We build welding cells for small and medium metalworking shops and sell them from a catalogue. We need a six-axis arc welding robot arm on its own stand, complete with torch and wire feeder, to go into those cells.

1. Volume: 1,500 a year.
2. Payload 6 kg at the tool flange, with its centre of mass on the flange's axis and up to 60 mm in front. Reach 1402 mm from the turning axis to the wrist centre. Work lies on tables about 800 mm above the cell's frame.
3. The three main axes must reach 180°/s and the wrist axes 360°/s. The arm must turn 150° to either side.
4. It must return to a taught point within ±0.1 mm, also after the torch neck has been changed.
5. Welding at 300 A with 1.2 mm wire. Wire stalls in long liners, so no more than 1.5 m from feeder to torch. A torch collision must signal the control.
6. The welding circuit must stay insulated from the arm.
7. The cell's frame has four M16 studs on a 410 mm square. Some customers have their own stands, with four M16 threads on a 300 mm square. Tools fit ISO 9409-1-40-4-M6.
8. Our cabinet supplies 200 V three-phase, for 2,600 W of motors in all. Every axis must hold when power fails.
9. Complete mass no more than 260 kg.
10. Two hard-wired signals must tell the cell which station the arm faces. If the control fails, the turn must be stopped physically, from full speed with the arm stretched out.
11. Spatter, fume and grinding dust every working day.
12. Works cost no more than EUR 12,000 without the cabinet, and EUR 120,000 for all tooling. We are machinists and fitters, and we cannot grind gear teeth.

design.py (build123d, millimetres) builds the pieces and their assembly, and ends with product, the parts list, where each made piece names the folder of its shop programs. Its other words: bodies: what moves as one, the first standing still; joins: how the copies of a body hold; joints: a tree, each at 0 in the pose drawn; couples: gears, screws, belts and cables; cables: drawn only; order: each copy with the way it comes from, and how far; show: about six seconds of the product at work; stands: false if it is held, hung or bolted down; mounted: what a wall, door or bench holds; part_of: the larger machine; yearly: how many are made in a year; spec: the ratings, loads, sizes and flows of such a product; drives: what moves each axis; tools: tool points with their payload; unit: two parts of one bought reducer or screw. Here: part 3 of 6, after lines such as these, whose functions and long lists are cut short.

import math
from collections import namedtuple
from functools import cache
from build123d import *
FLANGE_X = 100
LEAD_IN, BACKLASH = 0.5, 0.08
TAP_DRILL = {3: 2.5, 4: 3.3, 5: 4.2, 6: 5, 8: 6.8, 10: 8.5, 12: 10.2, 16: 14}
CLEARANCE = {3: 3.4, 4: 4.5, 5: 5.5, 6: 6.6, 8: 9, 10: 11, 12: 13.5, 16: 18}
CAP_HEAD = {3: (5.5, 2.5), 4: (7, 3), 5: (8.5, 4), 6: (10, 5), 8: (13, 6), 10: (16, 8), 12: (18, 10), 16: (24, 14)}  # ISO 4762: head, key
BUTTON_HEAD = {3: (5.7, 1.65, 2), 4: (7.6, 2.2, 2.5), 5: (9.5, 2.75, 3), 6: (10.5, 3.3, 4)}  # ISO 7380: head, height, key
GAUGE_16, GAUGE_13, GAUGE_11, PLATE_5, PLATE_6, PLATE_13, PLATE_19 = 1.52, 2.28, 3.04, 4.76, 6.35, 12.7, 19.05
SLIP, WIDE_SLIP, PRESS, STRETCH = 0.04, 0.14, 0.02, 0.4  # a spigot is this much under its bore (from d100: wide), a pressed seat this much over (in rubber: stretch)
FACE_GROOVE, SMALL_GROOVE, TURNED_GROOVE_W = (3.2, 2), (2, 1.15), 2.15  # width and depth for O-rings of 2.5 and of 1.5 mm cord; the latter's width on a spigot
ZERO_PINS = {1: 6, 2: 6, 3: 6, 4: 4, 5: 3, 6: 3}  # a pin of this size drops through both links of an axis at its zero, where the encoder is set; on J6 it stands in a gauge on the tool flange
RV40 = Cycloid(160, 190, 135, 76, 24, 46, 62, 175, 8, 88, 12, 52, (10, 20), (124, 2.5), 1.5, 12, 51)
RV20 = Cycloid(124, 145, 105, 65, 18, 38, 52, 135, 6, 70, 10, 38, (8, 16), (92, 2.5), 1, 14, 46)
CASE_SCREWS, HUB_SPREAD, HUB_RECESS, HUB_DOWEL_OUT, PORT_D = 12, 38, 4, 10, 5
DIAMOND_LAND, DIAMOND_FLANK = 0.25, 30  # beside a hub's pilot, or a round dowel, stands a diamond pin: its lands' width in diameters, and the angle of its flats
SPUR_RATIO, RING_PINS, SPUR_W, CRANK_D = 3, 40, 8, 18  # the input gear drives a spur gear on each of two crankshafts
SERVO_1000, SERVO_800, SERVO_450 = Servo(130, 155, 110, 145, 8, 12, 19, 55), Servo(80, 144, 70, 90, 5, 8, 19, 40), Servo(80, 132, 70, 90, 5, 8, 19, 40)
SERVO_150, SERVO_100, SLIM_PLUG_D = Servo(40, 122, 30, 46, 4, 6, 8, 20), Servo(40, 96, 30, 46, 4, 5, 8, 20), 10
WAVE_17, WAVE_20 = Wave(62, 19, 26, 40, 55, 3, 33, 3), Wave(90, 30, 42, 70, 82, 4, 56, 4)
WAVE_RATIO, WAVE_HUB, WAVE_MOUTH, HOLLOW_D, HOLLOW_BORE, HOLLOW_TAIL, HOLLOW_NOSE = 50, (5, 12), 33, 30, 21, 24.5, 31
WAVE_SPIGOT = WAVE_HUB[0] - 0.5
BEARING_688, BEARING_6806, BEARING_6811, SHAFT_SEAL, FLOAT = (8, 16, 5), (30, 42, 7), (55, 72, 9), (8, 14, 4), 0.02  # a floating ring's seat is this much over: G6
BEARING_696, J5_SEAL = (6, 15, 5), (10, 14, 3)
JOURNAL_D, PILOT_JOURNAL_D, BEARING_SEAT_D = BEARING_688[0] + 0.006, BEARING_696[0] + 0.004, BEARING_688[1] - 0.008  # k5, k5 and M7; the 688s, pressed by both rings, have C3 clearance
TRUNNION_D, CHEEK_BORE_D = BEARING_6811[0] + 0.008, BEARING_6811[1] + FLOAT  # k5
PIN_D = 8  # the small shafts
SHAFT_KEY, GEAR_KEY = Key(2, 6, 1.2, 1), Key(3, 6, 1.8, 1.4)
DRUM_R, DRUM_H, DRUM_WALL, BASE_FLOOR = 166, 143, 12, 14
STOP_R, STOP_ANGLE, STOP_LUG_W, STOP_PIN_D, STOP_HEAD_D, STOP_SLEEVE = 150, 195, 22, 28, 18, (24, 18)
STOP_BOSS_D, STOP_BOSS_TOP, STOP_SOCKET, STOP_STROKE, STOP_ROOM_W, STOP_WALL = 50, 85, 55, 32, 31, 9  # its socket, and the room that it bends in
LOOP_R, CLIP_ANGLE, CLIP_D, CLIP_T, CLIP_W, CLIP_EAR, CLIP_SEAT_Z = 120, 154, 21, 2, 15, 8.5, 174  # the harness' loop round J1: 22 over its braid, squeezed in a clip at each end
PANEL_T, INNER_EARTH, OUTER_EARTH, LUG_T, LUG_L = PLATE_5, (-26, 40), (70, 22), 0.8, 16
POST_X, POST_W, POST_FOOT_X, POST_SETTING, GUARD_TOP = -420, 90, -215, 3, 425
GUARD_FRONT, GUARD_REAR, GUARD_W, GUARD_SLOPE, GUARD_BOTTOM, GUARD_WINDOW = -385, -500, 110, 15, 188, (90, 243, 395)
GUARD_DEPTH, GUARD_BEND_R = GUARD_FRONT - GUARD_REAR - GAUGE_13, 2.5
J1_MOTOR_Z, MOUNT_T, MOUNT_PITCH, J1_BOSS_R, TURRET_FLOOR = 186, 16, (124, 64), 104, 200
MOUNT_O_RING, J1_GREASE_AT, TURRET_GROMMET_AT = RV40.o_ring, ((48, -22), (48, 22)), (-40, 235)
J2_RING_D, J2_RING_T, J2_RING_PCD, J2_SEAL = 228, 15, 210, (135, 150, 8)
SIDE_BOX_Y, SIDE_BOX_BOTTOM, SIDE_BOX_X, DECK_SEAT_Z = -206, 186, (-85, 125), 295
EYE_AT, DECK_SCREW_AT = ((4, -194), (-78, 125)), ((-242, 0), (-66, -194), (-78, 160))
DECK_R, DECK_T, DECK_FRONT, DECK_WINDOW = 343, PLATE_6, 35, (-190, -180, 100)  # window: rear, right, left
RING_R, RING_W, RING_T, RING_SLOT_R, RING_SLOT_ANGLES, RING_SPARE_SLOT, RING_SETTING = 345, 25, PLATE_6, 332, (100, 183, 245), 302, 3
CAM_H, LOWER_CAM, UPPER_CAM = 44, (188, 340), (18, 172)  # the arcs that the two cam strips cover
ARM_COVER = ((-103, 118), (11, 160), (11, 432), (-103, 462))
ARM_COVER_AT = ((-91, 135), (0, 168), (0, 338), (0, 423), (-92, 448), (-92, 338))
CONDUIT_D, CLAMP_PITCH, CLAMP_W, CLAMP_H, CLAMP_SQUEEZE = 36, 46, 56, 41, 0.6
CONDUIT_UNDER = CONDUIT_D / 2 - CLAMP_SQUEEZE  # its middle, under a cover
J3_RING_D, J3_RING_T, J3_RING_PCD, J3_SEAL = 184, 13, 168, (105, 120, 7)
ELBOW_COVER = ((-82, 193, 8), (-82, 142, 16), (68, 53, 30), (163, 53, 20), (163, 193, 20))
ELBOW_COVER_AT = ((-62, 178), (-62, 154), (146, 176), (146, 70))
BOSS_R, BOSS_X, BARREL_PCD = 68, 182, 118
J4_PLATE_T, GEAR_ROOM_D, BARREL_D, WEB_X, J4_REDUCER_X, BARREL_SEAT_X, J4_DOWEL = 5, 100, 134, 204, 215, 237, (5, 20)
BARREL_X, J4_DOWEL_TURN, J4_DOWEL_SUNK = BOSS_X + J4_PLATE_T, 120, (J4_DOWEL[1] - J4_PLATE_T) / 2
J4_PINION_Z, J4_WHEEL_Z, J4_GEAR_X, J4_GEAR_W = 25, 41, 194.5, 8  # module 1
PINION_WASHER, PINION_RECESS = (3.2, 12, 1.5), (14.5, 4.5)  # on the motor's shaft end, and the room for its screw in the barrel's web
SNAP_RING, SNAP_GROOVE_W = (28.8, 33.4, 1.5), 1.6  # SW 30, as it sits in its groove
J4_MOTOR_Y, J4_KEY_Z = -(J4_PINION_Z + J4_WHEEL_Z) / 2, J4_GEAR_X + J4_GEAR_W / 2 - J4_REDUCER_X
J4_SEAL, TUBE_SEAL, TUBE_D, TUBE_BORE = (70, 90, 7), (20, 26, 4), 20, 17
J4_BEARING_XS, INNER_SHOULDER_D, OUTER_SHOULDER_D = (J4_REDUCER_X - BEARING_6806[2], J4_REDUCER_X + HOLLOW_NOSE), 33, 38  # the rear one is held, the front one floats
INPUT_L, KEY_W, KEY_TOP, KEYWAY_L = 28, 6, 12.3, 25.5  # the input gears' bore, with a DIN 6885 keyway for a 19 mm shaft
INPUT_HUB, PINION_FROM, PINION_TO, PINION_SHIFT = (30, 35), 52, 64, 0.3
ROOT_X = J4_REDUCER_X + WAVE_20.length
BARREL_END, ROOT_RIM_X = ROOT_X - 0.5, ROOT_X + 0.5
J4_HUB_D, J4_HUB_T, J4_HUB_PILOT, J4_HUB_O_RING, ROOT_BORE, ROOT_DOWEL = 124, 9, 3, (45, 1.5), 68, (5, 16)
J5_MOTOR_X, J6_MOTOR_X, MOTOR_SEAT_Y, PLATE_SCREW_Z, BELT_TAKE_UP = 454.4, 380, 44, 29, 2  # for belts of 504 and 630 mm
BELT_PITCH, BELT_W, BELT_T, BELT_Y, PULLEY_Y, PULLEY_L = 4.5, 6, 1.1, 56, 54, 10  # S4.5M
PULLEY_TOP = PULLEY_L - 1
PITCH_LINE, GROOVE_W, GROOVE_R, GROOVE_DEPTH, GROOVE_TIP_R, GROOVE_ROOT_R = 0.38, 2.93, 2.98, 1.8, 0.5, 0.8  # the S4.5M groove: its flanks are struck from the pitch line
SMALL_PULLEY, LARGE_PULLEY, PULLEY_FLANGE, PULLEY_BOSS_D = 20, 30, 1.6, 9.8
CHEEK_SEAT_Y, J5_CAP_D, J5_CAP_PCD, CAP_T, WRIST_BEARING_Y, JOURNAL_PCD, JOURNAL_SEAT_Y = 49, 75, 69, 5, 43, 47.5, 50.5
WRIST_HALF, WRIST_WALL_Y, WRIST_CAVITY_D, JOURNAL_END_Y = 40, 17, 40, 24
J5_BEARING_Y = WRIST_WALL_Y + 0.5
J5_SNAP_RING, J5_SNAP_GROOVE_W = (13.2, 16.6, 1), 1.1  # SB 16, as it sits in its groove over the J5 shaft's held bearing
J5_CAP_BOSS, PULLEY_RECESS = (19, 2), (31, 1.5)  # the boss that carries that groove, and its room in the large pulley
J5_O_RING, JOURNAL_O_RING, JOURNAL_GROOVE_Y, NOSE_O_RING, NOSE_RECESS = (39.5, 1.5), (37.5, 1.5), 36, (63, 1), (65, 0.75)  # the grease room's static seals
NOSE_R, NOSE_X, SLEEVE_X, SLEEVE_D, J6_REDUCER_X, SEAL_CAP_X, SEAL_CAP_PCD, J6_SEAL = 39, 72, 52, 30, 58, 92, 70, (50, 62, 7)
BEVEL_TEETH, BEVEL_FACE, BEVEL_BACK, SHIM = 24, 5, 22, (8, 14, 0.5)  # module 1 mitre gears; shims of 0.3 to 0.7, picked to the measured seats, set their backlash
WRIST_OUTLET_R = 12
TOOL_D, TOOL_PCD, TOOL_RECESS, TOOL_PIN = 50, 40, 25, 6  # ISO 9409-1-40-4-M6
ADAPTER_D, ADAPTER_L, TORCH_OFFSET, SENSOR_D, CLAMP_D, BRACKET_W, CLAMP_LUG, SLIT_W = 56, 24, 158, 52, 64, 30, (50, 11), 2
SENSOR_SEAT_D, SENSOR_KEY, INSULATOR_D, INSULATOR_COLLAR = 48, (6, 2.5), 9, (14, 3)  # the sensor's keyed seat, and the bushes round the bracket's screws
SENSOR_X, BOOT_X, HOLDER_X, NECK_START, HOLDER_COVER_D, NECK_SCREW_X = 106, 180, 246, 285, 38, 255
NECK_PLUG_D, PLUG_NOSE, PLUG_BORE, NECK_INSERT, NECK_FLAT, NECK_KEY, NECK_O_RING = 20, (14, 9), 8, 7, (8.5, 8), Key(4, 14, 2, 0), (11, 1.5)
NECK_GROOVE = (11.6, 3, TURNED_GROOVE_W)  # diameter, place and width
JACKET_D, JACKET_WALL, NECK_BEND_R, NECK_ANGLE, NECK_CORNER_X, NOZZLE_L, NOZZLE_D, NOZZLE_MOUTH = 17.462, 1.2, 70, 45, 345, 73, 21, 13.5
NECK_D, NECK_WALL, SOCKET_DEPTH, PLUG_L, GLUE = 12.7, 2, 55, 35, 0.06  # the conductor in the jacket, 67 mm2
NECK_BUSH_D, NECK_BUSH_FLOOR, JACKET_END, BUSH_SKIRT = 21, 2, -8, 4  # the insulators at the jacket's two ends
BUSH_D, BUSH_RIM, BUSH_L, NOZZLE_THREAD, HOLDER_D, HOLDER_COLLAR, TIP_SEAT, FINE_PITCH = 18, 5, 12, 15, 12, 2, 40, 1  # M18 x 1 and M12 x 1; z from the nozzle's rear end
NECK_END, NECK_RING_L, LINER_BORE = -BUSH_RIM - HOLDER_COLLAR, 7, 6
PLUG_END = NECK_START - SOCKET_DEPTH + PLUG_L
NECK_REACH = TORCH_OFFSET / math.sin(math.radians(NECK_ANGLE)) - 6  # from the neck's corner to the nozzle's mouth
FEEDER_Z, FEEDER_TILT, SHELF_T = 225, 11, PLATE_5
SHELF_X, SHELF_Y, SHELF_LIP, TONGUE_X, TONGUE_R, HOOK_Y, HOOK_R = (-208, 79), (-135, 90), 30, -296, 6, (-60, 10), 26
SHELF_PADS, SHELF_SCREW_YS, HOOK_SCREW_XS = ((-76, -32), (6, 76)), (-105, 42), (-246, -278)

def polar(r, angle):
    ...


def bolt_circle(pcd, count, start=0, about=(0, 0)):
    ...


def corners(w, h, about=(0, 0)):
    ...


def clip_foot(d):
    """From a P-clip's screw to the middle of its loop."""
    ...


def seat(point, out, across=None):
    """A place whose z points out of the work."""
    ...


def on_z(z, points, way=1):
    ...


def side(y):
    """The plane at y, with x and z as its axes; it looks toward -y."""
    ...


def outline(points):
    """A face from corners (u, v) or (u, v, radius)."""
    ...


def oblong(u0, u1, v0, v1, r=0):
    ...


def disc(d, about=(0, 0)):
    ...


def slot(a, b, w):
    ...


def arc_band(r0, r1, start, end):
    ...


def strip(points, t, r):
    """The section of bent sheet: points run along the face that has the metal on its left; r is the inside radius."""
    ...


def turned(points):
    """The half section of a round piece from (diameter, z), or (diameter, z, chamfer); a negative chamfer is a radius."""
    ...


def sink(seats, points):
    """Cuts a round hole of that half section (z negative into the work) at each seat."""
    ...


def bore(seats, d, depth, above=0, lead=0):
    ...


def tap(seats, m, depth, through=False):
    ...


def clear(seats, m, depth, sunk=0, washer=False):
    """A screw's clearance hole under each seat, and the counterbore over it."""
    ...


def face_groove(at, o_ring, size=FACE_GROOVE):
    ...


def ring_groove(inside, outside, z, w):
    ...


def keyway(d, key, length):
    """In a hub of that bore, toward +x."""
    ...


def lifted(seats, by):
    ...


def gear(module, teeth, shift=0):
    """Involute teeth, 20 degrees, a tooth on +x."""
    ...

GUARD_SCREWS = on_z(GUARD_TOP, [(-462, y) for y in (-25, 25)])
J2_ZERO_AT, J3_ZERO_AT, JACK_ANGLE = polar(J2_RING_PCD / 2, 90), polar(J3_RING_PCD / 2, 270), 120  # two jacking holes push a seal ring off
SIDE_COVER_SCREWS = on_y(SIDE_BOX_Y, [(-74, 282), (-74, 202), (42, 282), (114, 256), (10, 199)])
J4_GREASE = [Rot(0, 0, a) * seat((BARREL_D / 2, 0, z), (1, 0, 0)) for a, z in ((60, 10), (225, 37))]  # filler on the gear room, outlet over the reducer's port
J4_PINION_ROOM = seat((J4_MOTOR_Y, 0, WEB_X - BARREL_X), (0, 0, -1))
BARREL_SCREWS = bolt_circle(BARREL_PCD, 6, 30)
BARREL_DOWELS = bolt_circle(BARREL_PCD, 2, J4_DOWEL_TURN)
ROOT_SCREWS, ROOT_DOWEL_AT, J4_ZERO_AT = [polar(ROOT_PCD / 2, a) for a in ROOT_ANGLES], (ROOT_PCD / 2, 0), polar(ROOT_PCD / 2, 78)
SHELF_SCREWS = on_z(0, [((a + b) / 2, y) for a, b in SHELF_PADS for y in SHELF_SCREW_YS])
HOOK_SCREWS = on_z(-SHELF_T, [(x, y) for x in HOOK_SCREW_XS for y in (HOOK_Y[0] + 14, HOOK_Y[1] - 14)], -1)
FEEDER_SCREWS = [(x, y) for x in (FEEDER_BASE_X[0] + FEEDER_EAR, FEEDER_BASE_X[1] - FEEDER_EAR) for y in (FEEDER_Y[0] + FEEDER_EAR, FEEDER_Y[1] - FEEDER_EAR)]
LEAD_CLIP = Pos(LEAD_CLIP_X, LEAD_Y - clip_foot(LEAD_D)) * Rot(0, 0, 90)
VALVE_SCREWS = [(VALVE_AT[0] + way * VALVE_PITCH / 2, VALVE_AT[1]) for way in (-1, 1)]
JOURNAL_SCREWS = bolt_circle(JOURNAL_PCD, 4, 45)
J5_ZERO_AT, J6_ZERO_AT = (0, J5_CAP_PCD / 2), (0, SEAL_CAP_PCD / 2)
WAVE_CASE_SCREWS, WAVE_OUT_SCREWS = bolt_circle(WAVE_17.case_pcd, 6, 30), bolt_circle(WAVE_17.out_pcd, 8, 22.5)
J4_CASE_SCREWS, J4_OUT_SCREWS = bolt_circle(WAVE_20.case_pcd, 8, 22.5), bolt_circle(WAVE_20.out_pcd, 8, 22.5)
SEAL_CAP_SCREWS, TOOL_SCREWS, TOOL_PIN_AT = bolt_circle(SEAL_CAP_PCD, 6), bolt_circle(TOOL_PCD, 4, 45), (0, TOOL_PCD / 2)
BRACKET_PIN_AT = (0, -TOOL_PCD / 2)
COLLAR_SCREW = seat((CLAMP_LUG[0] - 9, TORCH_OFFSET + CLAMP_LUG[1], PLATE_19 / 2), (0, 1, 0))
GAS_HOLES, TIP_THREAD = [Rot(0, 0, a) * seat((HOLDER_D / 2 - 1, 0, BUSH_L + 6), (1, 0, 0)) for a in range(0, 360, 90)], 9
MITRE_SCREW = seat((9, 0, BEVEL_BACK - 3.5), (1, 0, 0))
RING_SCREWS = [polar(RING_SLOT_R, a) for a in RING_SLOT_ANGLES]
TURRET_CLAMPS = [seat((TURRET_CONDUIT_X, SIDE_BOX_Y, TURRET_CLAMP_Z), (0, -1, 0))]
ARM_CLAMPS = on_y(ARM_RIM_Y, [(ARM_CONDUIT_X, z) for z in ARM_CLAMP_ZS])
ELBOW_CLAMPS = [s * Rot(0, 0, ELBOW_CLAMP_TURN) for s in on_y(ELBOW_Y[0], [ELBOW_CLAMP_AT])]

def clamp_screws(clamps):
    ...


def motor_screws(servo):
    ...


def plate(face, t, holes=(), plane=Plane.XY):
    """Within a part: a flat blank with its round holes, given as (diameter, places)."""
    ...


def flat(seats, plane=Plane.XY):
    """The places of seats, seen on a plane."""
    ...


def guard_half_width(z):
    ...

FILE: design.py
@cache
def make_switch_guard():
    """Roof and front; the sides are welded in along both, which makes it a stiff box."""
    t, half, wide, window = GAUGE_13, GUARD_W / 2, guard_half_width, GUARD_WINDOW
    fold, low = GUARD_TOP - 12, window[1] - 20
    with BuildPart() as part:
        extrude(side(0) * strip([(GUARD_FRONT, fold), (GUARD_FRONT, GUARD_TOP), (GUARD_REAR, GUARD_TOP)], t, GUARD_BEND_R), half, both=True)
        front = outline([(-wide(low), low, 4), (wide(low), low, 4), (wide(fold), fold), (-wide(fold), fold)]).cut(oblong(-window[0] / 2, window[0] / 2, *window[1:], 4))
        extrude(Plane.YZ.offset(GUARD_FRONT - t) * front, t, (1, 0, 0))
        clear(GUARD_SCREWS, 5, t)
    return part.part


@cache
def make_guard_side():
    high = (GUARD_TOP - GAUGE_13 - GUARD_BOTTOM) / math.cos(math.radians(GUARD_SLOPE))
    with BuildPart() as part:
        plate(outline([(0, 0, 4), (GUARD_DEPTH, 0, 4), (GUARD_DEPTH, high, GUARD_BEND_R + 1), (0, high)]), GAUGE_13)
    return part.part


@cache
def make_deck():
    rear, right, left = DECK_WINDOW
    with BuildPart() as part:
        blank = (disc(2 * DECK_R) & oblong(-400, DECK_FRONT, -400, 400)).cut(oblong(rear, 100, right, left, 25))
        plate(blank, DECK_T, [(CLEARANCE[10], EYE_AT), (CLEARANCE[8], DECK_SCREW_AT)])
        tap(on_z(DECK_T, RING_SCREWS), 5, DECK_T, through=True)
    return part.part


@cache
def make_cam_ring():
    """Carries the zone cams; its slots let it be set to the cell's stations."""
    with BuildPart() as part:
        with BuildSketch():
            Circle(RING_R)
            Circle(RING_R - RING_W, mode=Mode.SUBTRACT)
            for a in (*RING_SLOT_ANGLES, RING_SPARE_SLOT):
                SlotArc(Edge.make_circle(RING_SLOT_R, start_angle=a - RING_SETTING, end_angle=a + RING_SETTING), CLEARANCE[5], mode=Mode.SUBTRACT)
        extrude(amount=RING_T)
    return part.part


def cam_strip(arc):
    with BuildPart() as part:
        extrude(arc_band(RING_R, RING_R + GAUGE_11, 0, arc[1] - arc[0]), CAM_H)
    return part.part


@cache
def make_lower_cam():
    return cam_strip(LOWER_CAM)


@cache
def make_upper_cam():
    return cam_strip(UPPER_CAM)


def cover(blank, screws, clamps):
    """A flat cover with x and z of its link as its axes, and the screws of its conduit clamps."""
    with BuildPart() as part:
        plate(blank, GAUGE_11, [(CLEARANCE[5], screws), (CLEARANCE[4], flat(clamp_screws(clamps), side(0)))])
    return part.part


@cache
def make_turret_cover():
    (rear, front), top = SIDE_BOX_X, DECK_SEAT_Z - 2
    blank = outline([(rear, SIDE_BOX_BOTTOM, 10), (78, SIDE_BOX_BOTTOM, 12), (front, 228, 12), (front, 268, 10), (72, top, 12), (rear, top, 8)])
    return cover(blank, flat(SIDE_COVER_SCREWS, side(0)), TURRET_CLAMPS)


@cache
def make_arm_cover():
    return cover(outline([(*p, 7) for p in ARM_COVER]), ARM_COVER_AT, ARM_CLAMPS)


@cache
def make_elbow_cover():
    return cover(outline(ELBOW_COVER), ELBOW_COVER_AT, ELBOW_CLAMPS)


@cache
def make_conduit_clamp():
    """Squeezes the conduit against the inside of a cover."""
    w, half, centre = CLAMP_W / 2, CONDUIT_D / 2, -CONDUIT_UNDER
    with BuildPart() as part:
        blank = outline([(-w, 0), (-w, -CLAMP_H, 14), (w, -CLAMP_H, 14), (w, 0)]).cut(slot((0, centre), (0, 10), 2 * half))
        extrude(side(0) * blank, PLATE_13 / 2, both=True)
        tap(clamp_screws([Location()]), 4, 10)
    return part.part


@cache
def make_motor_plate():
    """Its slots let the belt be tightened."""
    take, ear = BELT_TAKE_UP, PLATE_SCREW_Z
    with BuildPart() as part:
        blank = outline([(-8, ear + 5.5, 3), (-8, 22.5, 1.5), (-22.5, 22.5, 4), (-22.5, -22.5, 4), (-8, -22.5, 1.5), (-8, -ear - 5.5, 3), (8, -ear - 5.5, 3),
                         (8, -22.5, 1.5), (22.5, -22.5, 4), (22.5, 22.5, 4), (8, 22.5, 1.5), (8, ear + 5.5, 3)])
        plate(blank.cut(*[slot((-take, v), (take, v), CLEARANCE[4]) for v in (-ear, ear)]), PLATE_5, [(SERVO_100.pilot + 0.4, [(0, 0)])])
        tap(on_z(PLATE_5, motor_screws(SERVO_100)), 4, PLATE_5, through=True)
    return part.part


@cache
def make_feeder_shelf():
    (rear, front), (right, left), (near, far), t = SHELF_X, SHELF_Y, HOOK_Y, SHELF_T
    with BuildPart() as part:
        extrude(Plane.YZ.offset(rear) * strip([(left, -SHELF_LIP), (left, 0), (right, 0)], t, 5), front - rear)
        extrude(Plane.XY.offset(-t) * outline([(rear, near), (rear, far), (TONGUE_X, far, TONGUE_R), (TONGUE_X, near, TONGUE_R)]), t, (0, 0, 1))
        clear(SHELF_SCREWS, 6, t)
        tap([*on_z(0, FEEDER_SCREWS), LEAD_CLIP], 5, t, through=True)
        tap(on_z(0, VALVE_SCREWS) + HOOK_SCREWS, 4, t, through=True)
    return part.part


@cache
def make_cable_hook():
    t, top, centre = GAUGE_11, -SHELF_T, TONGUE_X - 12
    low, r = top - 2 * (HOOK_R + t), HOOK_R + t
    with BuildPart() as part:
        with BuildSketch(side(HOOK_Y[1])):
            add(oblong(centre, HOOK_SCREW_XS[0] + 12, top - t, top))
            add(Pos(centre, top - r) * arc_band(HOOK_R, r, 90, 270))
            add(oblong(centre, centre + 22, low, low + t))
        extrude(amount=HOOK_Y[1] - HOOK_Y[0])
        clear(lifted(HOOK_SCREWS, t), 4, t)
    return part.part


# ================================================================ turned pieces, each along its own z
MOUNT_SECTION = [(SERVO_800.pilot, 0, LEAD_IN), (RV40.body - WIDE_SLIP, 0, 1), (RV40.body - WIDE_SLIP, MOUNT_T, LEAD_IN), (SERVO_800.pilot, MOUNT_T, LEAD_IN)]


@cache
def make_stop_pin():
    """Left soft, so that it bends; z = 0 is its socket's mouth."""
    d, shoulder = STOP_PIN_D + 2 * PRESS, DRUM_H - STOP_BOSS_TOP
    with BuildPart() as part:
        revolve(turned([(0, -STOP_SOCKET), (d, -STOP_SOCKET, 1), (d, shoulder, LEAD_IN), (STOP_HEAD_D, shoulder, -1), (STOP_HEAD_D, shoulder + STOP_SLEEVE[1], 1),
                        (0, shoulder + STOP_SLEEVE[1])]), Axis.Z)
    return part.part


@cache
def make_motor_mount():
    """Carries the J1 motor and closes the reducer's grease room, with a filler and a vent; z = 0 is the motor's face."""
    with BuildPart() as part:
        revolve(turned(MOUNT_SECTION), Axis.Z)
        face_groove(seat((0, 0, 0), (0, 0, -1)), MOUNT_O_RING)
        tap(on_z(0, motor_screws(SERVO_800), -1), 5, 8)
        tap(on_z(0, J1_GREASE_AT, -1), 6, MOUNT_T, through=True)
        clear(on_z(MOUNT_T - 6, corners(*MOUNT_PITCH)), 5, MOUNT_T - 6, 6)
    return part.part


def seal_ring(d, t, pcd, m, reducer, seal, zero_at):
    step = t - seal[2]
    with BuildPart() as part:
        revolve(turned([(reducer.body + SLIP, 0, LEAD_IN), (d, 0, LEAD_IN), (d, t, 2), (seal[1], t, LEAD_IN), (seal[1], step + 0.5),
                        (reducer.body + SLIP, step + 0.5)]), Axis.Z)
        clear(on_z(t - m - 1, bolt_circle(pcd, 12, 15)), m, t - m - 1, m + 1)
        tap(on_z(t, bolt_circle(pcd, 2, JACK_ANGLE)), m, t, through=True)
        clear(on_z(t, [zero_at]), ZERO_PINS[2], t)
    return part.part

@cache
def make_j2_seal_ring():
    return seal_ring(J2_RING_D, J2_RING_T, J2_RING_PCD, 5, RV40, J2_SEAL, J2_ZERO_AT)


@cache
def make_j3_seal_ring():
    return seal_ring(J3_RING_D, J3_RING_T, J3_RING_PCD, 4, RV20, J3_SEAL, J3_ZERO_AT)


INPUT_BORE, KEY_RELIEF = SERVO_800.shaft + SLIP / 2, seat((INPUT_HUB[0] / 2, 0, INPUT_L - 4), (1, 0, 0))


def input_neck(r):
    return round(r.module * (r.pinion - 2.5 + 2 * PINION_SHIFT) - 0.2, 1)


def input_section(d, bore_d=INPUT_BORE):
    (hub, length), hole = INPUT_HUB, CLEARANCE[6]
    return turned([(bore_d, 0, LEAD_IN), (hub, 0, LEAD_IN), (hub, length, LEAD_IN), (d, length), (d, PINION_TO), (hole, PINION_TO), (hole, INPUT_L), (bore_d, INPUT_L)])


def input_gear(r):
    """Keyed to the motor's shaft and drawn on by a screw, it reaches through the reducer to its two spur gears."""
    with BuildPart() as part:
        extrude(Plane.XY.offset(PINION_FROM) * gear(r.module, r.pinion, PINION_SHIFT).cut(disc(CLEARANCE[6])), PINION_TO - PINION_FROM, (0, 0, 1))
        revolve(input_section(input_neck(r)), Axis.Z)
        extrude(oblong(0, KEY_TOP, -KEY_W / 2, KEY_W / 2), KEYWAY_L, mode=Mode.SUBTRACT)
        bore([KEY_RELIEF], KEY_W + 1, 8)  # the slotting tool runs out here
    return part.part


@cache
def make_input_gear():
    return input_gear(RV40)


@cache
def make_j3_input_gear():
    return input_gear(RV20)


@cache
def make_j4_plate():
    """Closes the gear room; the barrel and the motor are set on it with liquid gasket."""
    t, spigot = J4_PLATE_T, GEAR_ROOM_D - WIDE_SLIP
    with BuildPart() as part:
        revolve(turned([(TUBE_D + 2, 0), (BARREL_D - 3, 0, LEAD_IN), (BARREL_D - 3, t, LEAD_IN), (spigot, t), (spigot, t + 2, LEAD_IN), (TUBE_SEAL[1], t + 2, LEAD_IN),
                        (TUBE_SEAL[1], t + 2 - TUBE_SEAL[2]), (TUBE_D + 2, t + 2 - TUBE_SEAL[2])]), Axis.Z)
        bore(on_z(0, [(J4_MOTOR_Y, 0)], -1), SERVO_150.pilot, t + 2)
        tap(on_z(0, [(J4_MOTOR_Y + u, v) for u, v in motor_screws(SERVO_150)], -1), 4, t + 2, through=True)
        clear(on_z(t, BARREL_SCREWS), 5, t)
        bore(on_z(0, BARREL_DOWELS, -1), J4_DOWEL[0], t)
    return part.part


@cache
def make_j4_barrel():
    length, web, floor, held, seat_d = BARREL_END - BARREL_X, WEB_X - BARREL_X, J4_REDUCER_X - BARREL_X, J4_BEARING_XS[0] - BARREL_X, BEARING_6806[1] + FLOAT
    with BuildPart() as part:
        revolve(turned([(GEAR_ROOM_D, 0, LEAD_IN), (BARREL_D, 0, 1), (BARREL_D, length, 1), (WAVE_20.d, length, 1), (WAVE_20.d, floor), (seat_d, floor, LEAD_IN),
                        (seat_d, held), (OUTER_SHOULDER_D, held), (OUTER_SHOULDER_D, web), (GEAR_ROOM_D, web)]), Axis.Z)
        clear(on_z(BARREL_SEAT_X - BARREL_X, BARREL_SCREWS), 5, BARREL_SEAT_X - BARREL_X, BARREL_END - BARREL_SEAT_X)
        tap(on_z(floor, J4_CASE_SCREWS), 4, floor - web, through=True)
        bore(on_z(0, BARREL_DOWELS, -1), J4_DOWEL[0], 8)
        bore(on_z(length, [J4_ZERO_AT]), ZERO_PINS[4], 8)
        bore([J4_PINION_ROOM], *PINION_RECESS)
        for at, d in zip(J4_GREASE, (GEAR_ROOM_D, WAVE_20.d)):
            tap([at], 6, (BARREL_D - d) / 2 + 1, through=True)
    return part.part


def j4_hub_section():
    d, pilot = J4_HUB_D - WIDE_SLIP, BEARING_6806[1] - SLIP / 2
    return turned([(TUBE_D, -J4_HUB_PILOT, 0.3), (pilot, -J4_HUB_PILOT, LEAD_IN), (pilot, 0), (d, 0, LEAD_IN), (d, J4_HUB_T, LEAD_IN), (TUBE_D, J4_HUB_T, LEAD_IN)])


@cache
def make_j4_hub():
    """Screwed to the reducer's output before the forearm covers it; z = 0 is that face."""
    with BuildPart() as part:
        revolve(j4_hub_section(), Axis.Z)
        face_groove(seat((0, 0, 0), (0, 0, -1)), J4_HUB_O_RING, SMALL_GROOVE)
        clear(on_z(J4_HUB_T, J4_OUT_SCREWS), 4, J4_HUB_T)
        tap(on_z(J4_HUB_T, ROOT_SCREWS), 5, J4_HUB_T, through=True)
        bore(on_z(J4_HUB_T, [ROOT_DOWEL_AT]), ROOT_DOWEL[0], J4_HUB_T)
        clear(on_z(J4_HUB_T, [J4_ZERO_AT]), ZERO_PINS[4], J4_HUB_T)
    return part.part


@cache
def make_j4_pinion():
    """Slides on the motor's keyed shaft, and a screw in the shaft's end clamps it on the shoulder."""
    with BuildPart() as part:
        extrude(gear(1, J4_PINION_Z), J4_GEAR_W)
        bore(on_z(J4_GEAR_W, [(0, 0)]), SERVO_150.shaft + SLIP / 2, J4_GEAR_W)
        keyway(SERVO_150.shaft, GEAR_KEY, J4_GEAR_W)
    return part.part


@cache
def make_j4_wheel():
    """Slides on the reducer's keyed hollow shaft, between the spacer and a snap ring; 2.8 mm of rim lie over the keyway."""
    with BuildPart() as part:
        extrude(gear(1, J4_WHEEL_Z), J4_GEAR_W)
        bore(on_z(J4_GEAR_W, [(0, 0)]), HOLLOW_D + SLIP / 2, J4_GEAR_W)
        keyway(HOLLOW_D, GEAR_KEY, J4_GEAR_W)
    return part.part


@cache
def make_j4_spacer():
    """From the wheel to the rear bearing's inner ring."""
    length, hole = J4_BEARING_XS[0] - J4_GEAR_X - J4_GEAR_W, HOLLOW_D + 0.1
    with BuildPart() as part:
        revolve(turned([(hole, 0), (INNER_SHOULDER_D, 0, 0.2), (INNER_SHOULDER_D, length, 0.2), (hole, length)]), Axis.Z)
    return part.part


@cache
def make_cable_tube():
    """Turns with the forearm and keeps its wires off the fast shaft; its tapered tail opens the seal's lip; z = 0 is the reducer's output face."""
    tail, head, seat_d = BOSS_X + 1 - ROOT_X, J4_HUB_T + 3, TUBE_D + 2 * PRESS
    with BuildPart() as part:
        revolve(turned([(TUBE_BORE, tail, -0.6), (TUBE_D - 1.2, tail), (TUBE_D, tail + 2.5), (TUBE_D, -J4_HUB_PILOT - 2), (seat_d, -J4_HUB_PILOT), (seat_d, J4_HUB_T),
                        (TUBE_D + 6, J4_HUB_T), (TUBE_D + 6, head, LEAD_IN), (TUBE_BORE, head, -3)]), Axis.Z)
    return part.part


def pulley_d(teeth):
    return round(teeth * BELT_PITCH / math.pi - 2 * PITCH_LINE, 2)


@cache
def pulley_teeth(teeth):
    """The toothed section, with a groove on +x."""
    r = pulley_d(teeth) / 2
    flanks = [disc(2 * GROOVE_R, (r + PITCH_LINE, way * GROOVE_W / 2)) for way in (-1, 1)]
    groove = (flanks[0] & flanks[1]).face() & oblong(r - GROOVE_DEPTH, r + GROOVE_R, -GROOVE_R, GROOVE_R)
    with BuildSketch() as section:
        Circle(r)
        add([Rot(0, 0, 360 * k / teeth) * groove.face() for k in range(teeth)], mode=Mode.SUBTRACT)
        fillet([v for v in section.vertices() if Vector(v).length < r - 1], GROOVE_ROOT_R)
        fillet([v for v in section.vertices() if Vector(v).length > r - 0.01], GROOVE_TIP_R)
    return section.face()


def pulley(teeth):
    """A flange, the teeth, and a boss that bears on a bearing's inner ring."""
    d, top = pulley_d(teeth), PULLEY_TOP
    with BuildPart() as part:
        extrude(disc(d + 3.5), PULLEY_FLANGE)
        extrude(pulley_teeth(teeth), top, (0, 0, 1))
        extrude(disc(PULLEY_BOSS_D), PULLEY_L)
        sink([Location()], [(0, 0), (PIN_D + 0.6, 0), (PIN_D, 0.3), (PIN_D, PULLEY_L - 0.3), (PIN_D + 0.6, PULLEY_L), (0, PULLEY_L)])
        keyway(PIN_D, SHAFT_KEY, PULLEY_L)
        tap([pulley_screw(teeth)], 3, d / 2 - 2, through=True)
        if teeth == LARGE_PULLEY:
            clear(on_z(top, [(-WRIST_OUTLET_R, 0)]), 5, top)  # over the grease outlet
    return part.part


def pulley_screw(teeth):
    return seat((pulley_d(teeth) / 2, 0, PULLEY_L / 2), (1, 0, 0))


@cache
def make_small_pulley():
    return pulley(SMALL_PULLEY)


@cache
def make_large_pulley():
    d, deep = PULLEY_RECESS
    with BuildPart() as part:
        add(pulley(LARGE_PULLEY))
        ring_groove(PULLEY_BOSS_D, d, PULLEY_TOP - deep, deep)
    return part.part


Shaft = namedtuple("Shaft", "seats between keys track")  # ground seats (diameter, from, to), the plain diameter behind the first, keyseats, and where a seal lies; z from the wrist centre
MITRE_SEAT, PULLEY_SEAT, PULLEY_KEY = (PIN_D - PRESS, 10, BEVEL_BACK + SHIM[2]), (PIN_D - PRESS, PULLEY_Y, PULLEY_Y + PULLEY_L), PULLEY_Y + PULLEY_L / 2
SHAFT_SEAL_Y = CHEEK_SEAT_Y - WAVE_SPIGOT
# the wave generator is pressed on from the thin end, up to the collar; the collar is the seal's track, and against the bearing it keeps the generator 0.5 off the cap
J5_COLLAR = (J5_SEAL[0], CHEEK_SEAT_Y - WAVE_HUB[0], CHEEK_SEAT_Y)
J5_SHAFT = Shaft([(PILOT_JOURNAL_D, J5_BEARING_Y, J5_BEARING_Y + BEARING_696[2]), (JOURNAL_D, CHEEK_SEAT_Y - WAVE_HUB[1], J5_COLLAR[1]), J5_COLLAR, (JOURNAL_D, CHEEK_SEAT_Y, PULLEY_Y),
                  PULLEY_SEAT], PIN_D - 0.4, [CHEEK_SEAT_Y - sum(WAVE_HUB) / 2, PULLEY_KEY], SHAFT_SEAL_Y)
CROSS_SHAFT = Shaft([MITRE_SEAT, (JOURNAL_D, JOURNAL_END_Y, PULLEY_Y), PULLEY_SEAT], PIN_D + 2, [MITRE_SCREW.position.Z, PULLEY_KEY], SHAFT_SEAL_Y)
J6_SHAFT = Shaft([MITRE_SEAT, (JOURNAL_D, JOURNAL_END_Y, J6_REDUCER_X + WAVE_HUB[1] + 2)], PIN_D + 2, [J6_REDUCER_X + sum(WAVE_HUB) / 2, MITRE_SCREW.position.Z], None)


def shaft_section(s, stock=0):
    """stock: what the lathe leaves on the seats' diameters for grinding."""
    seats = [(round(d) + stock if stock else d, a, b) for d, a, b in s.seats]
    (nose, start, back), (_, front, _), (tail, _, end), lead = seats[0], seats[1], seats[-1], LEAD_IN + stock / 2
    ends = [(d, z) for d, *zs in seats[1:] for z in zs][:-1]
    steps = [(d, z, (0.3 + stock / 2) * ((round(d), z) == J5_COLLAR[::2])) for d, z in ends if ends.count((d, z)) == 1]
    return turned([(0, start), (nose, start, lead), (nose, back), (s.between, back), (s.between, front), *steps, (tail, end, lead), (0, end)])


def key_face(key, d, z=0):
    """The underside of a round-ended key, on the +x side of a shaft."""
    reach = (key.length - key.w) / 2
    return Plane.YZ.offset(d / 2 - key.seat) * slot((0, z - reach), (0, z + reach), key.w)


def shaft(s):
    """Pulley, mitre gear and wave generator each sit on a key."""
    with BuildPart() as part:
        revolve(shaft_section(s), Axis.Z)
        for z in s.keys:
            extrude(key_face(SHAFT_KEY, PIN_D, z), SHAFT_KEY.w, (1, 0, 0), mode=Mode.SUBTRACT)
    return part.part


@cache
def make_j5_shaft():
    return shaft(J5_SHAFT)


@cache
def make_cross_shaft():
    return shaft(CROSS_SHAFT)


@cache
def make_j6_shaft():
    return shaft(J6_SHAFT)


def j5_cap_section():
    spigot, seat_d, end, (boss, high) = WAVE_MOUTH - SLIP, BEARING_SEAT_D, -WAVE_SPIGOT, J5_CAP_BOSS
    return turned([(J5_SEAL[1], end, 0.3), (spigot, end, 0.3), (spigot, 0), (J5_CAP_D, 0, 0.3), (J5_CAP_D, CAP_T, 0.3), (boss, CAP_T), (boss, CAP_T + high, 0.3),
                   (seat_d, CAP_T + high, 0.3), (seat_d, 0), (J5_SEAL[1], 0)])


@cache
def make_j5_cap():
    """Holds the J5 reducer in its cheek, the input shaft's seal, its bearing between a shoulder and a snap ring, and the grease outlet."""
    with BuildPart() as part:
        revolve(j5_cap_section(), Axis.Z)
        ring_groove(*J5_SNAP_RING[:2], BEARING_688[2], J5_SNAP_GROOVE_W)
        face_groove(seat((0, 0, 0), (0, 0, -1)), J5_O_RING, SMALL_GROOVE)
        clear(on_z(CAP_T, [*bolt_circle(J5_CAP_PCD, 6), (0, -J5_ZERO_AT[1])]), 3, CAP_T)
        tap(on_z(CAP_T, WAVE_CASE_SCREWS), 3, CAP_T, through=True)
        tap(on_z(CAP_T, [(-WRIST_OUTLET_R, 0)]), 4, CAP_T + WAVE_SPIGOT, through=True)
    return part.part


JOURNAL_GROOVE_D = WRIST_CAVITY_D - 2 * SMALL_GROOVE[1]


def journal_section():
    start, end, seat_d, w, pilot, (d, _, wide) = JOURNAL_END_Y, PULLEY_Y, BEARING_SEAT_D, BEARING_688[2], WRIST_CAVITY_D - SLIP, BEARING_6811
    return turned([(seat_d, start, 0.3), (26, start, LEAD_IN), (26, WRIST_HALF - 6), (pilot, WRIST_HALF - 6, LEAD_IN), (pilot, WRIST_HALF),
                   (TRUNNION_D, WRIST_HALF, LEAD_IN), (TRUNNION_D, WRIST_BEARING_Y + wide), (d + 3, WRIST_BEARING_Y + wide), (d + 3, end, 0.3), (seat_d, end, 0.3),
                   (seat_d, end - w), (SHAFT_SEAL[1], end - w, 0.3), (SHAFT_SEAL[1], start + w), (seat_d, start + w)])


@cache
def make_j6_journal():
    """The wrist's trunnion in the right cheek, with the cross shaft's bearings and seal inside; z from the wrist centre."""
    with BuildPart() as part:
        revolve(journal_section(), Axis.Z)
        ring_groove(JOURNAL_GROOVE_D, WRIST_CAVITY_D, JOURNAL_GROOVE_Y, TURNED_GROOVE_W)
        clear(on_z(JOURNAL_SEAT_Y, JOURNAL_SCREWS), 3, JOURNAL_SEAT_Y - WRIST_HALF, PULLEY_Y - JOURNAL_SEAT_Y)
    return part.part


@cache
def make_j6_sleeve():
    """Carries the J6 shaft's two bearings and centres the reducer; z from the wrist centre."""
    start, end, seat_d, w, d, rim = JOURNAL_END_Y, J6_REDUCER_X + WAVE_SPIGOT, BEARING_SEAT_D, BEARING_688[2], SLEEVE_D - SLIP, WAVE_17.d - 0.4
    with BuildPart() as part:
        revolve(turned([(seat_d, start, 0.3), (d, start, LEAD_IN), (d, SLEEVE_X), (rim, SLEEVE_X, 0.3), (rim, J6_REDUCER_X, 0.3), (WAVE_MOUTH - SLIP, J6_REDUCER_X),
                        (WAVE_MOUTH - SLIP, end, 0.3), (seat_d, end, 0.3), (seat_d, end - w), (seat_d - 2, end - w), (seat_d - 2, start + w),
                        (seat_d, start + w)]), Axis.Z)
        clear(on_z(J6_REDUCER_X, WAVE_CASE_SCREWS), 3, J6_REDUCER_X - SLEEVE_X)
    return part.part


@cache
def make_seal_cap():
    length, d, (recess, deep) = SEAL_CAP_X - NOSE_X, WAVE_17.d, NOSE_RECESS
    with BuildPart() as part:
        revolve(turned([(d + SLIP, deep, 0.3), (recess, deep), (recess, 0), (2 * NOSE_R, 0, 0.3), (2 * NOSE_R, length, 0.4), (J6_SEAL[1], length, 0.3),
                        (J6_SEAL[1], length - J6_SEAL[2]), (d - 1, length - J6_SEAL[2]), (d - 1, 6), (d + SLIP, 6)]), Axis.Z)
        clear(on_z(10, SEAL_CAP_SCREWS), 3, 10, length - 10)
        clear(on_z(length, [J6_ZERO_AT]), ZERO_PINS[6], length)
    return part.part


TOOL_BACK = J6_REDUCER_X + WAVE_17.length - FLANGE_X
TOOL_SECTION = [(0, TOOL_BACK), (WAVE_17.out_d + SLIP, TOOL_BACK), (WAVE_17.out_d + SLIP, TOOL_BACK - 2.5, 0.3), (TOOL_D, TOOL_BACK - 2.5, 0.3), (TOOL_D, 0, LEAD_IN),
                (TOOL_RECESS, 0, 0.3), (TOOL_RECESS, -5), (0, -5)]


@cache
def make_tool_flange():
    """ISO 9409-1-40-4-M6; z = 0 is its face."""
    with BuildPart() as part:
        revolve(turned(TOOL_SECTION), Axis.Z)
        clear(on_z(-7, WAVE_OUT_SCREWS), 3, -TOOL_BACK - 7, 7)
        tap(on_z(0, TOOL_SCREWS), 6, 9)
        bore(on_z(0, [TOOL_PIN_AT]), TOOL_PIN, 8)
        tap(on_z(-5, [(0, 0)]), 4, -TOOL_BACK - 5, through=True)  # grease outlet
    return part.part


@cache
def make_torch_adapter():
    """Insulates the torch from the robot; its two dowels are blind, and far apart."""
    spigot = TOOL_RECESS - SLIP
    with BuildPart() as part:
        revolve(turned([(0, -4), (spigot, -4, LEAD_IN), (spigot, 0), (ADAPTER_D, 0, LEAD_IN), (ADAPTER_D, ADAPTER_L, LEAD_IN), (spigot, ADAPTER_L),
                        (spigot, ADAPTER_L + 4, LEAD_IN), (0, ADAPTER_L + 4)]), Axis.Z)
        clear(on_z(ADAPTER_L, TOOL_SCREWS), 6, ADAPTER_L)
        bore(on_z(0, [TOOL_PIN_AT], -1) + on_z(ADAPTER_L, [BRACKET_PIN_AT]), TOOL_PIN, 10)
    return part.part


def bracket_outline():
    w, hub, r, top, (lug, half) = BRACKET_W / 2, ADAPTER_D / 2, CLAMP_D / 2, TORCH_OFFSET, CLAMP_LUG
    return outline([(-hub, -hub, hub), (hub, -hub, hub), (hub, 18, 20), (w, 42, 20), (w, top - 48, 20), (r, top - 22, 12), (r, top - half, 4), (lug, top - half, 2),
                    (lug, top + half, 2), (r, top + half, 3), (r, top + r, 18), (-r, top + r, r), (-r, top - 22, 20), (-w, top - 48, 20), (-w, 42, 20), (-hub, 18, 20)])


COLLAR_KEYWAY = [(0, TORCH_OFFSET - SENSOR_SEAT_D / 2 + reach) for reach in (5, -SENSOR_KEY[1])]


@cache
def make_torch_bracket():
    with BuildPart() as part:
        slit = oblong(0, CLAMP_LUG[0] + 1, TORCH_OFFSET - SLIT_W / 2, TORCH_OFFSET + SLIT_W / 2)
        plate(bracket_outline().cut(slit, slot(*COLLAR_KEYWAY, SENSOR_KEY[0] + SLIP / 2)), PLATE_19,
              [(SENSOR_SEAT_D + SLIP, [(0, TORCH_OFFSET)]), (TOOL_RECESS, [(0, 0)]), (INSULATOR_D, TOOL_SCREWS), (TOOL_PIN, [BRACKET_PIN_AT])])
        clear([COLLAR_SCREW], 6, CLAMP_LUG[1])
        tap(lifted([COLLAR_SCREW], -CLAMP_LUG[1]), 6, CLAMP_LUG[1], through=True)
    return part.part


NECK_TANGENT = NECK_BEND_R * math.tan(math.radians(NECK_ANGLE / 2))
NECK_LEGS = NECK_CORNER_X - PLUG_END + NECK_INSERT - NECK_TANGENT, NECK_REACH - NOZZLE_L + NECK_END - NECK_TANGENT
JACKET_FROM, JACKET_BORE = NECK_INSERT + NECK_BUSH_FLOOR, JACKET_D - 2 * JACKET_WALL


def neck_path(skip=0, more=0):
    """It starts along x in the neck's plug and bends toward -z."""
    start, angles = Vector(NECK_LEGS[0], 0, 0), (0, math.radians(NECK_ANGLE / 2), math.radians(NECK_ANGLE))
    turn = Edge.make_three_point_arc(*(start + Vector(NECK_BEND_R * math.sin(a), 0, NECK_BEND_R * (math.cos(a) - 1)) for a in angles))
    return Wire([Edge.make_line((skip, 0, 0), start), turn, Edge.make_line(turn @ 1, turn @ 1 + (turn % 1) * (NECK_LEGS[1] + more))])


@cache
def make_torch_neck():
    """The live conductor. Sleeve and jacket are slid over it while all three are straight, and they are bent as one; each is drawn and programmed by itself"""
    with BuildPart() as part:
        sweep(Plane.YZ * disc(NECK_D).cut(disc(NECK_D - 2 * NECK_WALL)), neck_path())
    return part.part


@cache
def make_neck_jacket():
    """The dead outer tube, which no flame touches: with the conductor it bears 55 N m, or 210 N at the nozzle, well over what trips the shock sensor."""
    with BuildPart() as part:
        sweep(Plane.YZ.offset(JACKET_FROM) * disc(JACKET_D).cut(disc(JACKET_BORE)), neck_path(JACKET_FROM, JACKET_END - NECK_END))
    return part.part


@cache
def make_neck_insulator():
    """Bonded on the jacket, it leads the neck's bending moment into the sensor's socket; z = 0 lies on the plug."""
    d, length, hole = NECK_BUSH_D - SLIP, NECK_START - PLUG_END + NECK_RING_L, JACKET_BORE + 0.1
    with BuildPart() as part:
        revolve(turned([(hole, 0), (d, 0, LEAD_IN), (d, length, LEAD_IN), (JACKET_D + GLUE, length, 0.3), (JACKET_D + GLUE, NECK_BUSH_FLOOR), (hole, NECK_BUSH_FLOOR)]), Axis.Z)
    return part.part


PLUG_SECTION = [(PLUG_BORE, 0), (PLUG_NOSE[0] - SLIP, 0, LEAD_IN), (PLUG_NOSE[0] - SLIP, PLUG_NOSE[1]), (NECK_PLUG_D - SLIP, PLUG_NOSE[1], LEAD_IN), (NECK_PLUG_D - SLIP, PLUG_L, 0.3),
                (NECK_D + 0.075, PLUG_L, 0.3), (NECK_D + 0.075, PLUG_L - NECK_INSERT), (PLUG_BORE, PLUG_L - NECK_INSERT)]
PLUG_FLAT_Z, PLUG_KEYWAY = NECK_SCREW_X - NECK_START + SOCKET_DEPTH, [(0, PLUG_NOSE[1] + z) for z in (-NECK_KEY.w, NECK_KEY.length)]


@cache
def make_neck_plug():
    """Brazed on the neck in a jig: its shoulder and keyway give every neck the same tool point, the screw on its flat presses it on the contact."""
    (d, at, w), (flat_r, flat_w) = NECK_GROOVE, NECK_FLAT
    with BuildPart() as part:
        revolve(turned(PLUG_SECTION), Axis.Z)
        ring_groove(d, NECK_PLUG_D, at, w)
        extrude(Plane.XY.offset(PLUG_FLAT_Z) * oblong(-NECK_PLUG_D, NECK_PLUG_D, flat_r, NECK_PLUG_D), flat_w / 2, both=True, mode=Mode.SUBTRACT)
        extrude(side(NECK_KEY.seat - NECK_PLUG_D / 2) * slot(*PLUG_KEYWAY, NECK_KEY.w + SLIP / 2), NECK_KEY.w, (0, -1, 0), mode=Mode.SUBTRACT)
    return part.part


def nozzle_section(thread_d=BUSH_D):
    room = BUSH_D - FINE_PITCH
    mouth = [(room, NOZZLE_THREAD), (thread_d, NOZZLE_THREAD)] if thread_d > room else []
    return turned([(thread_d, 0), (NOZZLE_D + 1, 0, 0.3), (NOZZLE_D + 1, 40), (NOZZLE_D - 5, NOZZLE_L), (NOZZLE_MOUTH, NOZZLE_L), (NOZZLE_MOUTH, 56), (room, 50), *mouth])


@cache
def make_nozzle():
    """Screws on its insulating bush, and comes off by hand to change the tip; z = 0 is its rear end."""
    with BuildPart() as part:
        revolve(nozzle_section(), Axis.Z)
    return part.part


DIFFUSER_SECTION = [(TAP_DRILL[6], NECK_END - 10), (NECK_D - 2 * NECK_WALL - 0.1, NECK_END - 10, LEAD_IN), (NECK_D - 2 * NECK_WALL - 0.1, NECK_END),
                    (NECK_D, NECK_END), (NECK_D, -BUSH_RIM), (HOLDER_D, -BUSH_RIM), (HOLDER_D, BUSH_L - 1), (HOLDER_D - 2, BUSH_L), (HOLDER_D - 2, TIP_SEAT, LEAD_IN), (TAP_DRILL[6], TIP_SEAT)]


@cache
def make_diffuser():
    """Brazed into the neck, it carries the nozzle's bush and the contact tip, and lets the gas out sideways."""
    with BuildPart() as part:
        revolve(turned(DIFFUSER_SECTION), Axis.Z)
        tap(on_z(TIP_SEAT, [(0, 0)]), 6, TIP_THREAD, through=True)
        bore(GAS_HOLES, 2, HOLDER_D / 2 - 2)
    return part.part


# ================================================================ bought parts, modelled to their catalogue sizes
def round_part(points):
    with BuildPart() as part:
        revolve(turned(points), Axis.Z)
    return part.part


def hexagon(key):
    return outline([polar(key / math.sqrt(3), 60 * k) for k in range(6)])


@cache
def make_screw(standard, m, length):
    tip = [(0, -length), (m, -length, min(0.12 * m, 0.6))]
    if standard == "ISO4762":
        (head, key), high = CAP_HEAD[m], m
        points = [(m, 0), (head, 0), (head, high, 0.09 * m), (0, high)]
    elif standard == "ISO7380":
        head, high, key = BUTTON_HEAD[m]
        points = [(m, 0), (head, 0), (head, 0.15 * high), (0.9 * head, 0.4 * high), (0.42 * head + 0.4, high), (0, high)]
    else:
        high, key, points = 0, m / 2, [(m, 0), (0, 0)]
    with BuildPart() as part:
        revolve(turned(tip + points), Axis.Z)
        extrude(Plane.XY.offset(high) * hexagon(key), -0.55 * (high or 0.8 * m), mode=Mode.SUBTRACT)
    return part.part


@cache
def make_nut(m, key, high):
    with BuildPart() as part:
        extrude(hexagon(key).cut(disc(m)), high)
    return part.part


@cache
def make_key(key=SHAFT_KEY, d=PIN_D):
    with BuildPart() as part:
        extrude(key_face(key, d), key.w, (1, 0, 0))
    return part.part


@cache
def make_harness_clip(d=CLIP_D):
    outside, w, foot = d + 2 * CLIP_T, CLIP_W / 2, clip_foot(d)
    with BuildPart() as part:
        plate(outline([(-w, -w, w), (foot, -w), (foot, w), (-w, w, w)]), CLIP_T, [(CLEARANCE[5], [(0, 0)])])
        extrude(side(0) * disc(outside, (foot, outside / 2)), w, both=True)
        extrude(side(0) * disc(d, (foot, outside / 2)), CLIP_W, both=True, mode=Mode.SUBTRACT)
    return part.part


@cache
def make_earth_lug():
    with BuildPart() as part:
        plate(slot((0, 0), (LUG_L - 6, 0), 8), LUG_T, [(4.3, [(0, 0)])])
        extrude(Plane.YZ.offset(LUG_L - 8) * disc(4.4, (0, 2.6)), 8, (1, 0, 0))
    return part.part


@cache
def make_ring(inside, outside, length):
    return round_part([(inside, 0), (outside, 0), (outside, length), (inside, length)])


@cache
def make_snap_ring(size=SNAP_RING):
    inside, outside, t = size
    with BuildPart() as part:
        extrude(arc_band(inside / 2, outside / 2, -170, 170), t)
    return part.part


@cache
def make_stop_sleeve():
    d, length = STOP_SLEEVE
    return round_part([(STOP_HEAD_D - STRETCH, 0, 1.2), (d, 0), (d, length), (STOP_HEAD_D - STRETCH, length)])


@cache
def make_dowel(d, length):
    return round_part([(0, 0), (d, 0, 0.1 * d), (d, length, 0.1 * d), (0, length)])


@cache
def make_diamond_pin(d, length, shank=HUB_DOWEL_OUT, land_w=None, press=PRESS):
    """A round shank, and a head that bears on two lands and is relieved along x, toward the joint's round locator."""
    head, land = d - SLIP, (land_w or DIAMOND_LAND * d) / 2
    tip, slope = math.sqrt(head ** 2 / 4 - land ** 2), math.tan(math.radians(DIAMOND_FLANK))
    diamond = outline([(land + tip * slope, 0), (0, tip + land / slope), (-land - tip * slope, 0), (0, -tip - land / slope)])
    with BuildPart() as part:
        revolve(turned([(0, 0), (d + press, 0, 0.1 * d), (d + press, shank), (head, shank), (head, length, 0.1 * d), (0, length)]), Axis.Z)
        extrude(Plane.XY.offset(shank) * (disc(2 * d) - diamond), length - shank, mode=Mode.SUBTRACT)
    return part.part


@cache
def bearing_rings(size):
    d, outside, w = size
    race, track, gap = d + 0.325 * (outside - d), d + 0.225 * (outside - d), SLIP / 2
    groove = [(race, 0.35 * w - gap), (track, 0.35 * w - gap), (track, 0.65 * w + gap), (race, 0.65 * w + gap)]
    rib = [(race + 0.1, 0.65 * w), (track + SLIP, 0.65 * w), (track + SLIP, 0.35 * w), (race + 0.1, 0.35 * w)]
    return (round_part([(d, 0, 0.3), (race, 0), *groove, (race, w), (d, w, 0.3)]),
            round_part([(race + 0.1, 0), (outside, 0, 0.3), (outside, w, 0.3), (race + 0.1, w), *rib]))

@cache
def make_lip_seal(size):
    d, outside, w = size
    skin = (outside - d) / 4
    return round_part([(d, 0.5), (d + skin, 0.5), (d + skin, w - 1.2), (outside - skin, w - 1.2), (outside - skin, 0), (outside, 0), (outside, w), (d + 0.6, w), (d, 2)])


@cache
def make_o_ring(inside, cord):
    with BuildPart() as part:
        Torus((inside + cord) / 2, cord / 2)
    return part.part


def crank_circle(r):
    return r.module * r.pinion * (1 + SPUR_RATIO)


def spur_pocket(r):
    return r.module * (SPUR_RATIO * r.pinion + 2) + 1


@cache
def make_cycloid_case(r):
    """z runs from the motor's side to the output; the groove is the race of its main bearings."""
    d, race = crank_circle(r) + spur_pocket(r) + 1 + SLIP, r.shaft + 10 + SLIP
    with BuildPart() as part:
        revolve(turned([(d, 0), (r.body - SLIP, 0, 1), (r.body - SLIP, 8.6), (r.body - 3.2, 8.6), (r.body - 3.2, 11.4), (r.body - SLIP, 11.4),
                        (r.body - SLIP, r.flange_from), (r.flange, r.flange_from), (r.flange, r.flange_to), (r.body, r.flange_to), (r.body, r.case_to, 1), (d, r.case_to),
                        (d, r.flange_to + SLIP), (race, r.flange_to + SLIP), (race, r.flange_from - SLIP), (d, r.flange_from - SLIP)]), Axis.Z)
        bore(on_z(r.flange_to, bolt_circle(r.case_pcd, CASE_SCREWS)), CLEARANCE[r.case_m], r.flange_to - r.flange_from)
    return part.part


def crank_places(r):
    return bolt_circle(crank_circle(r), 2, 90)
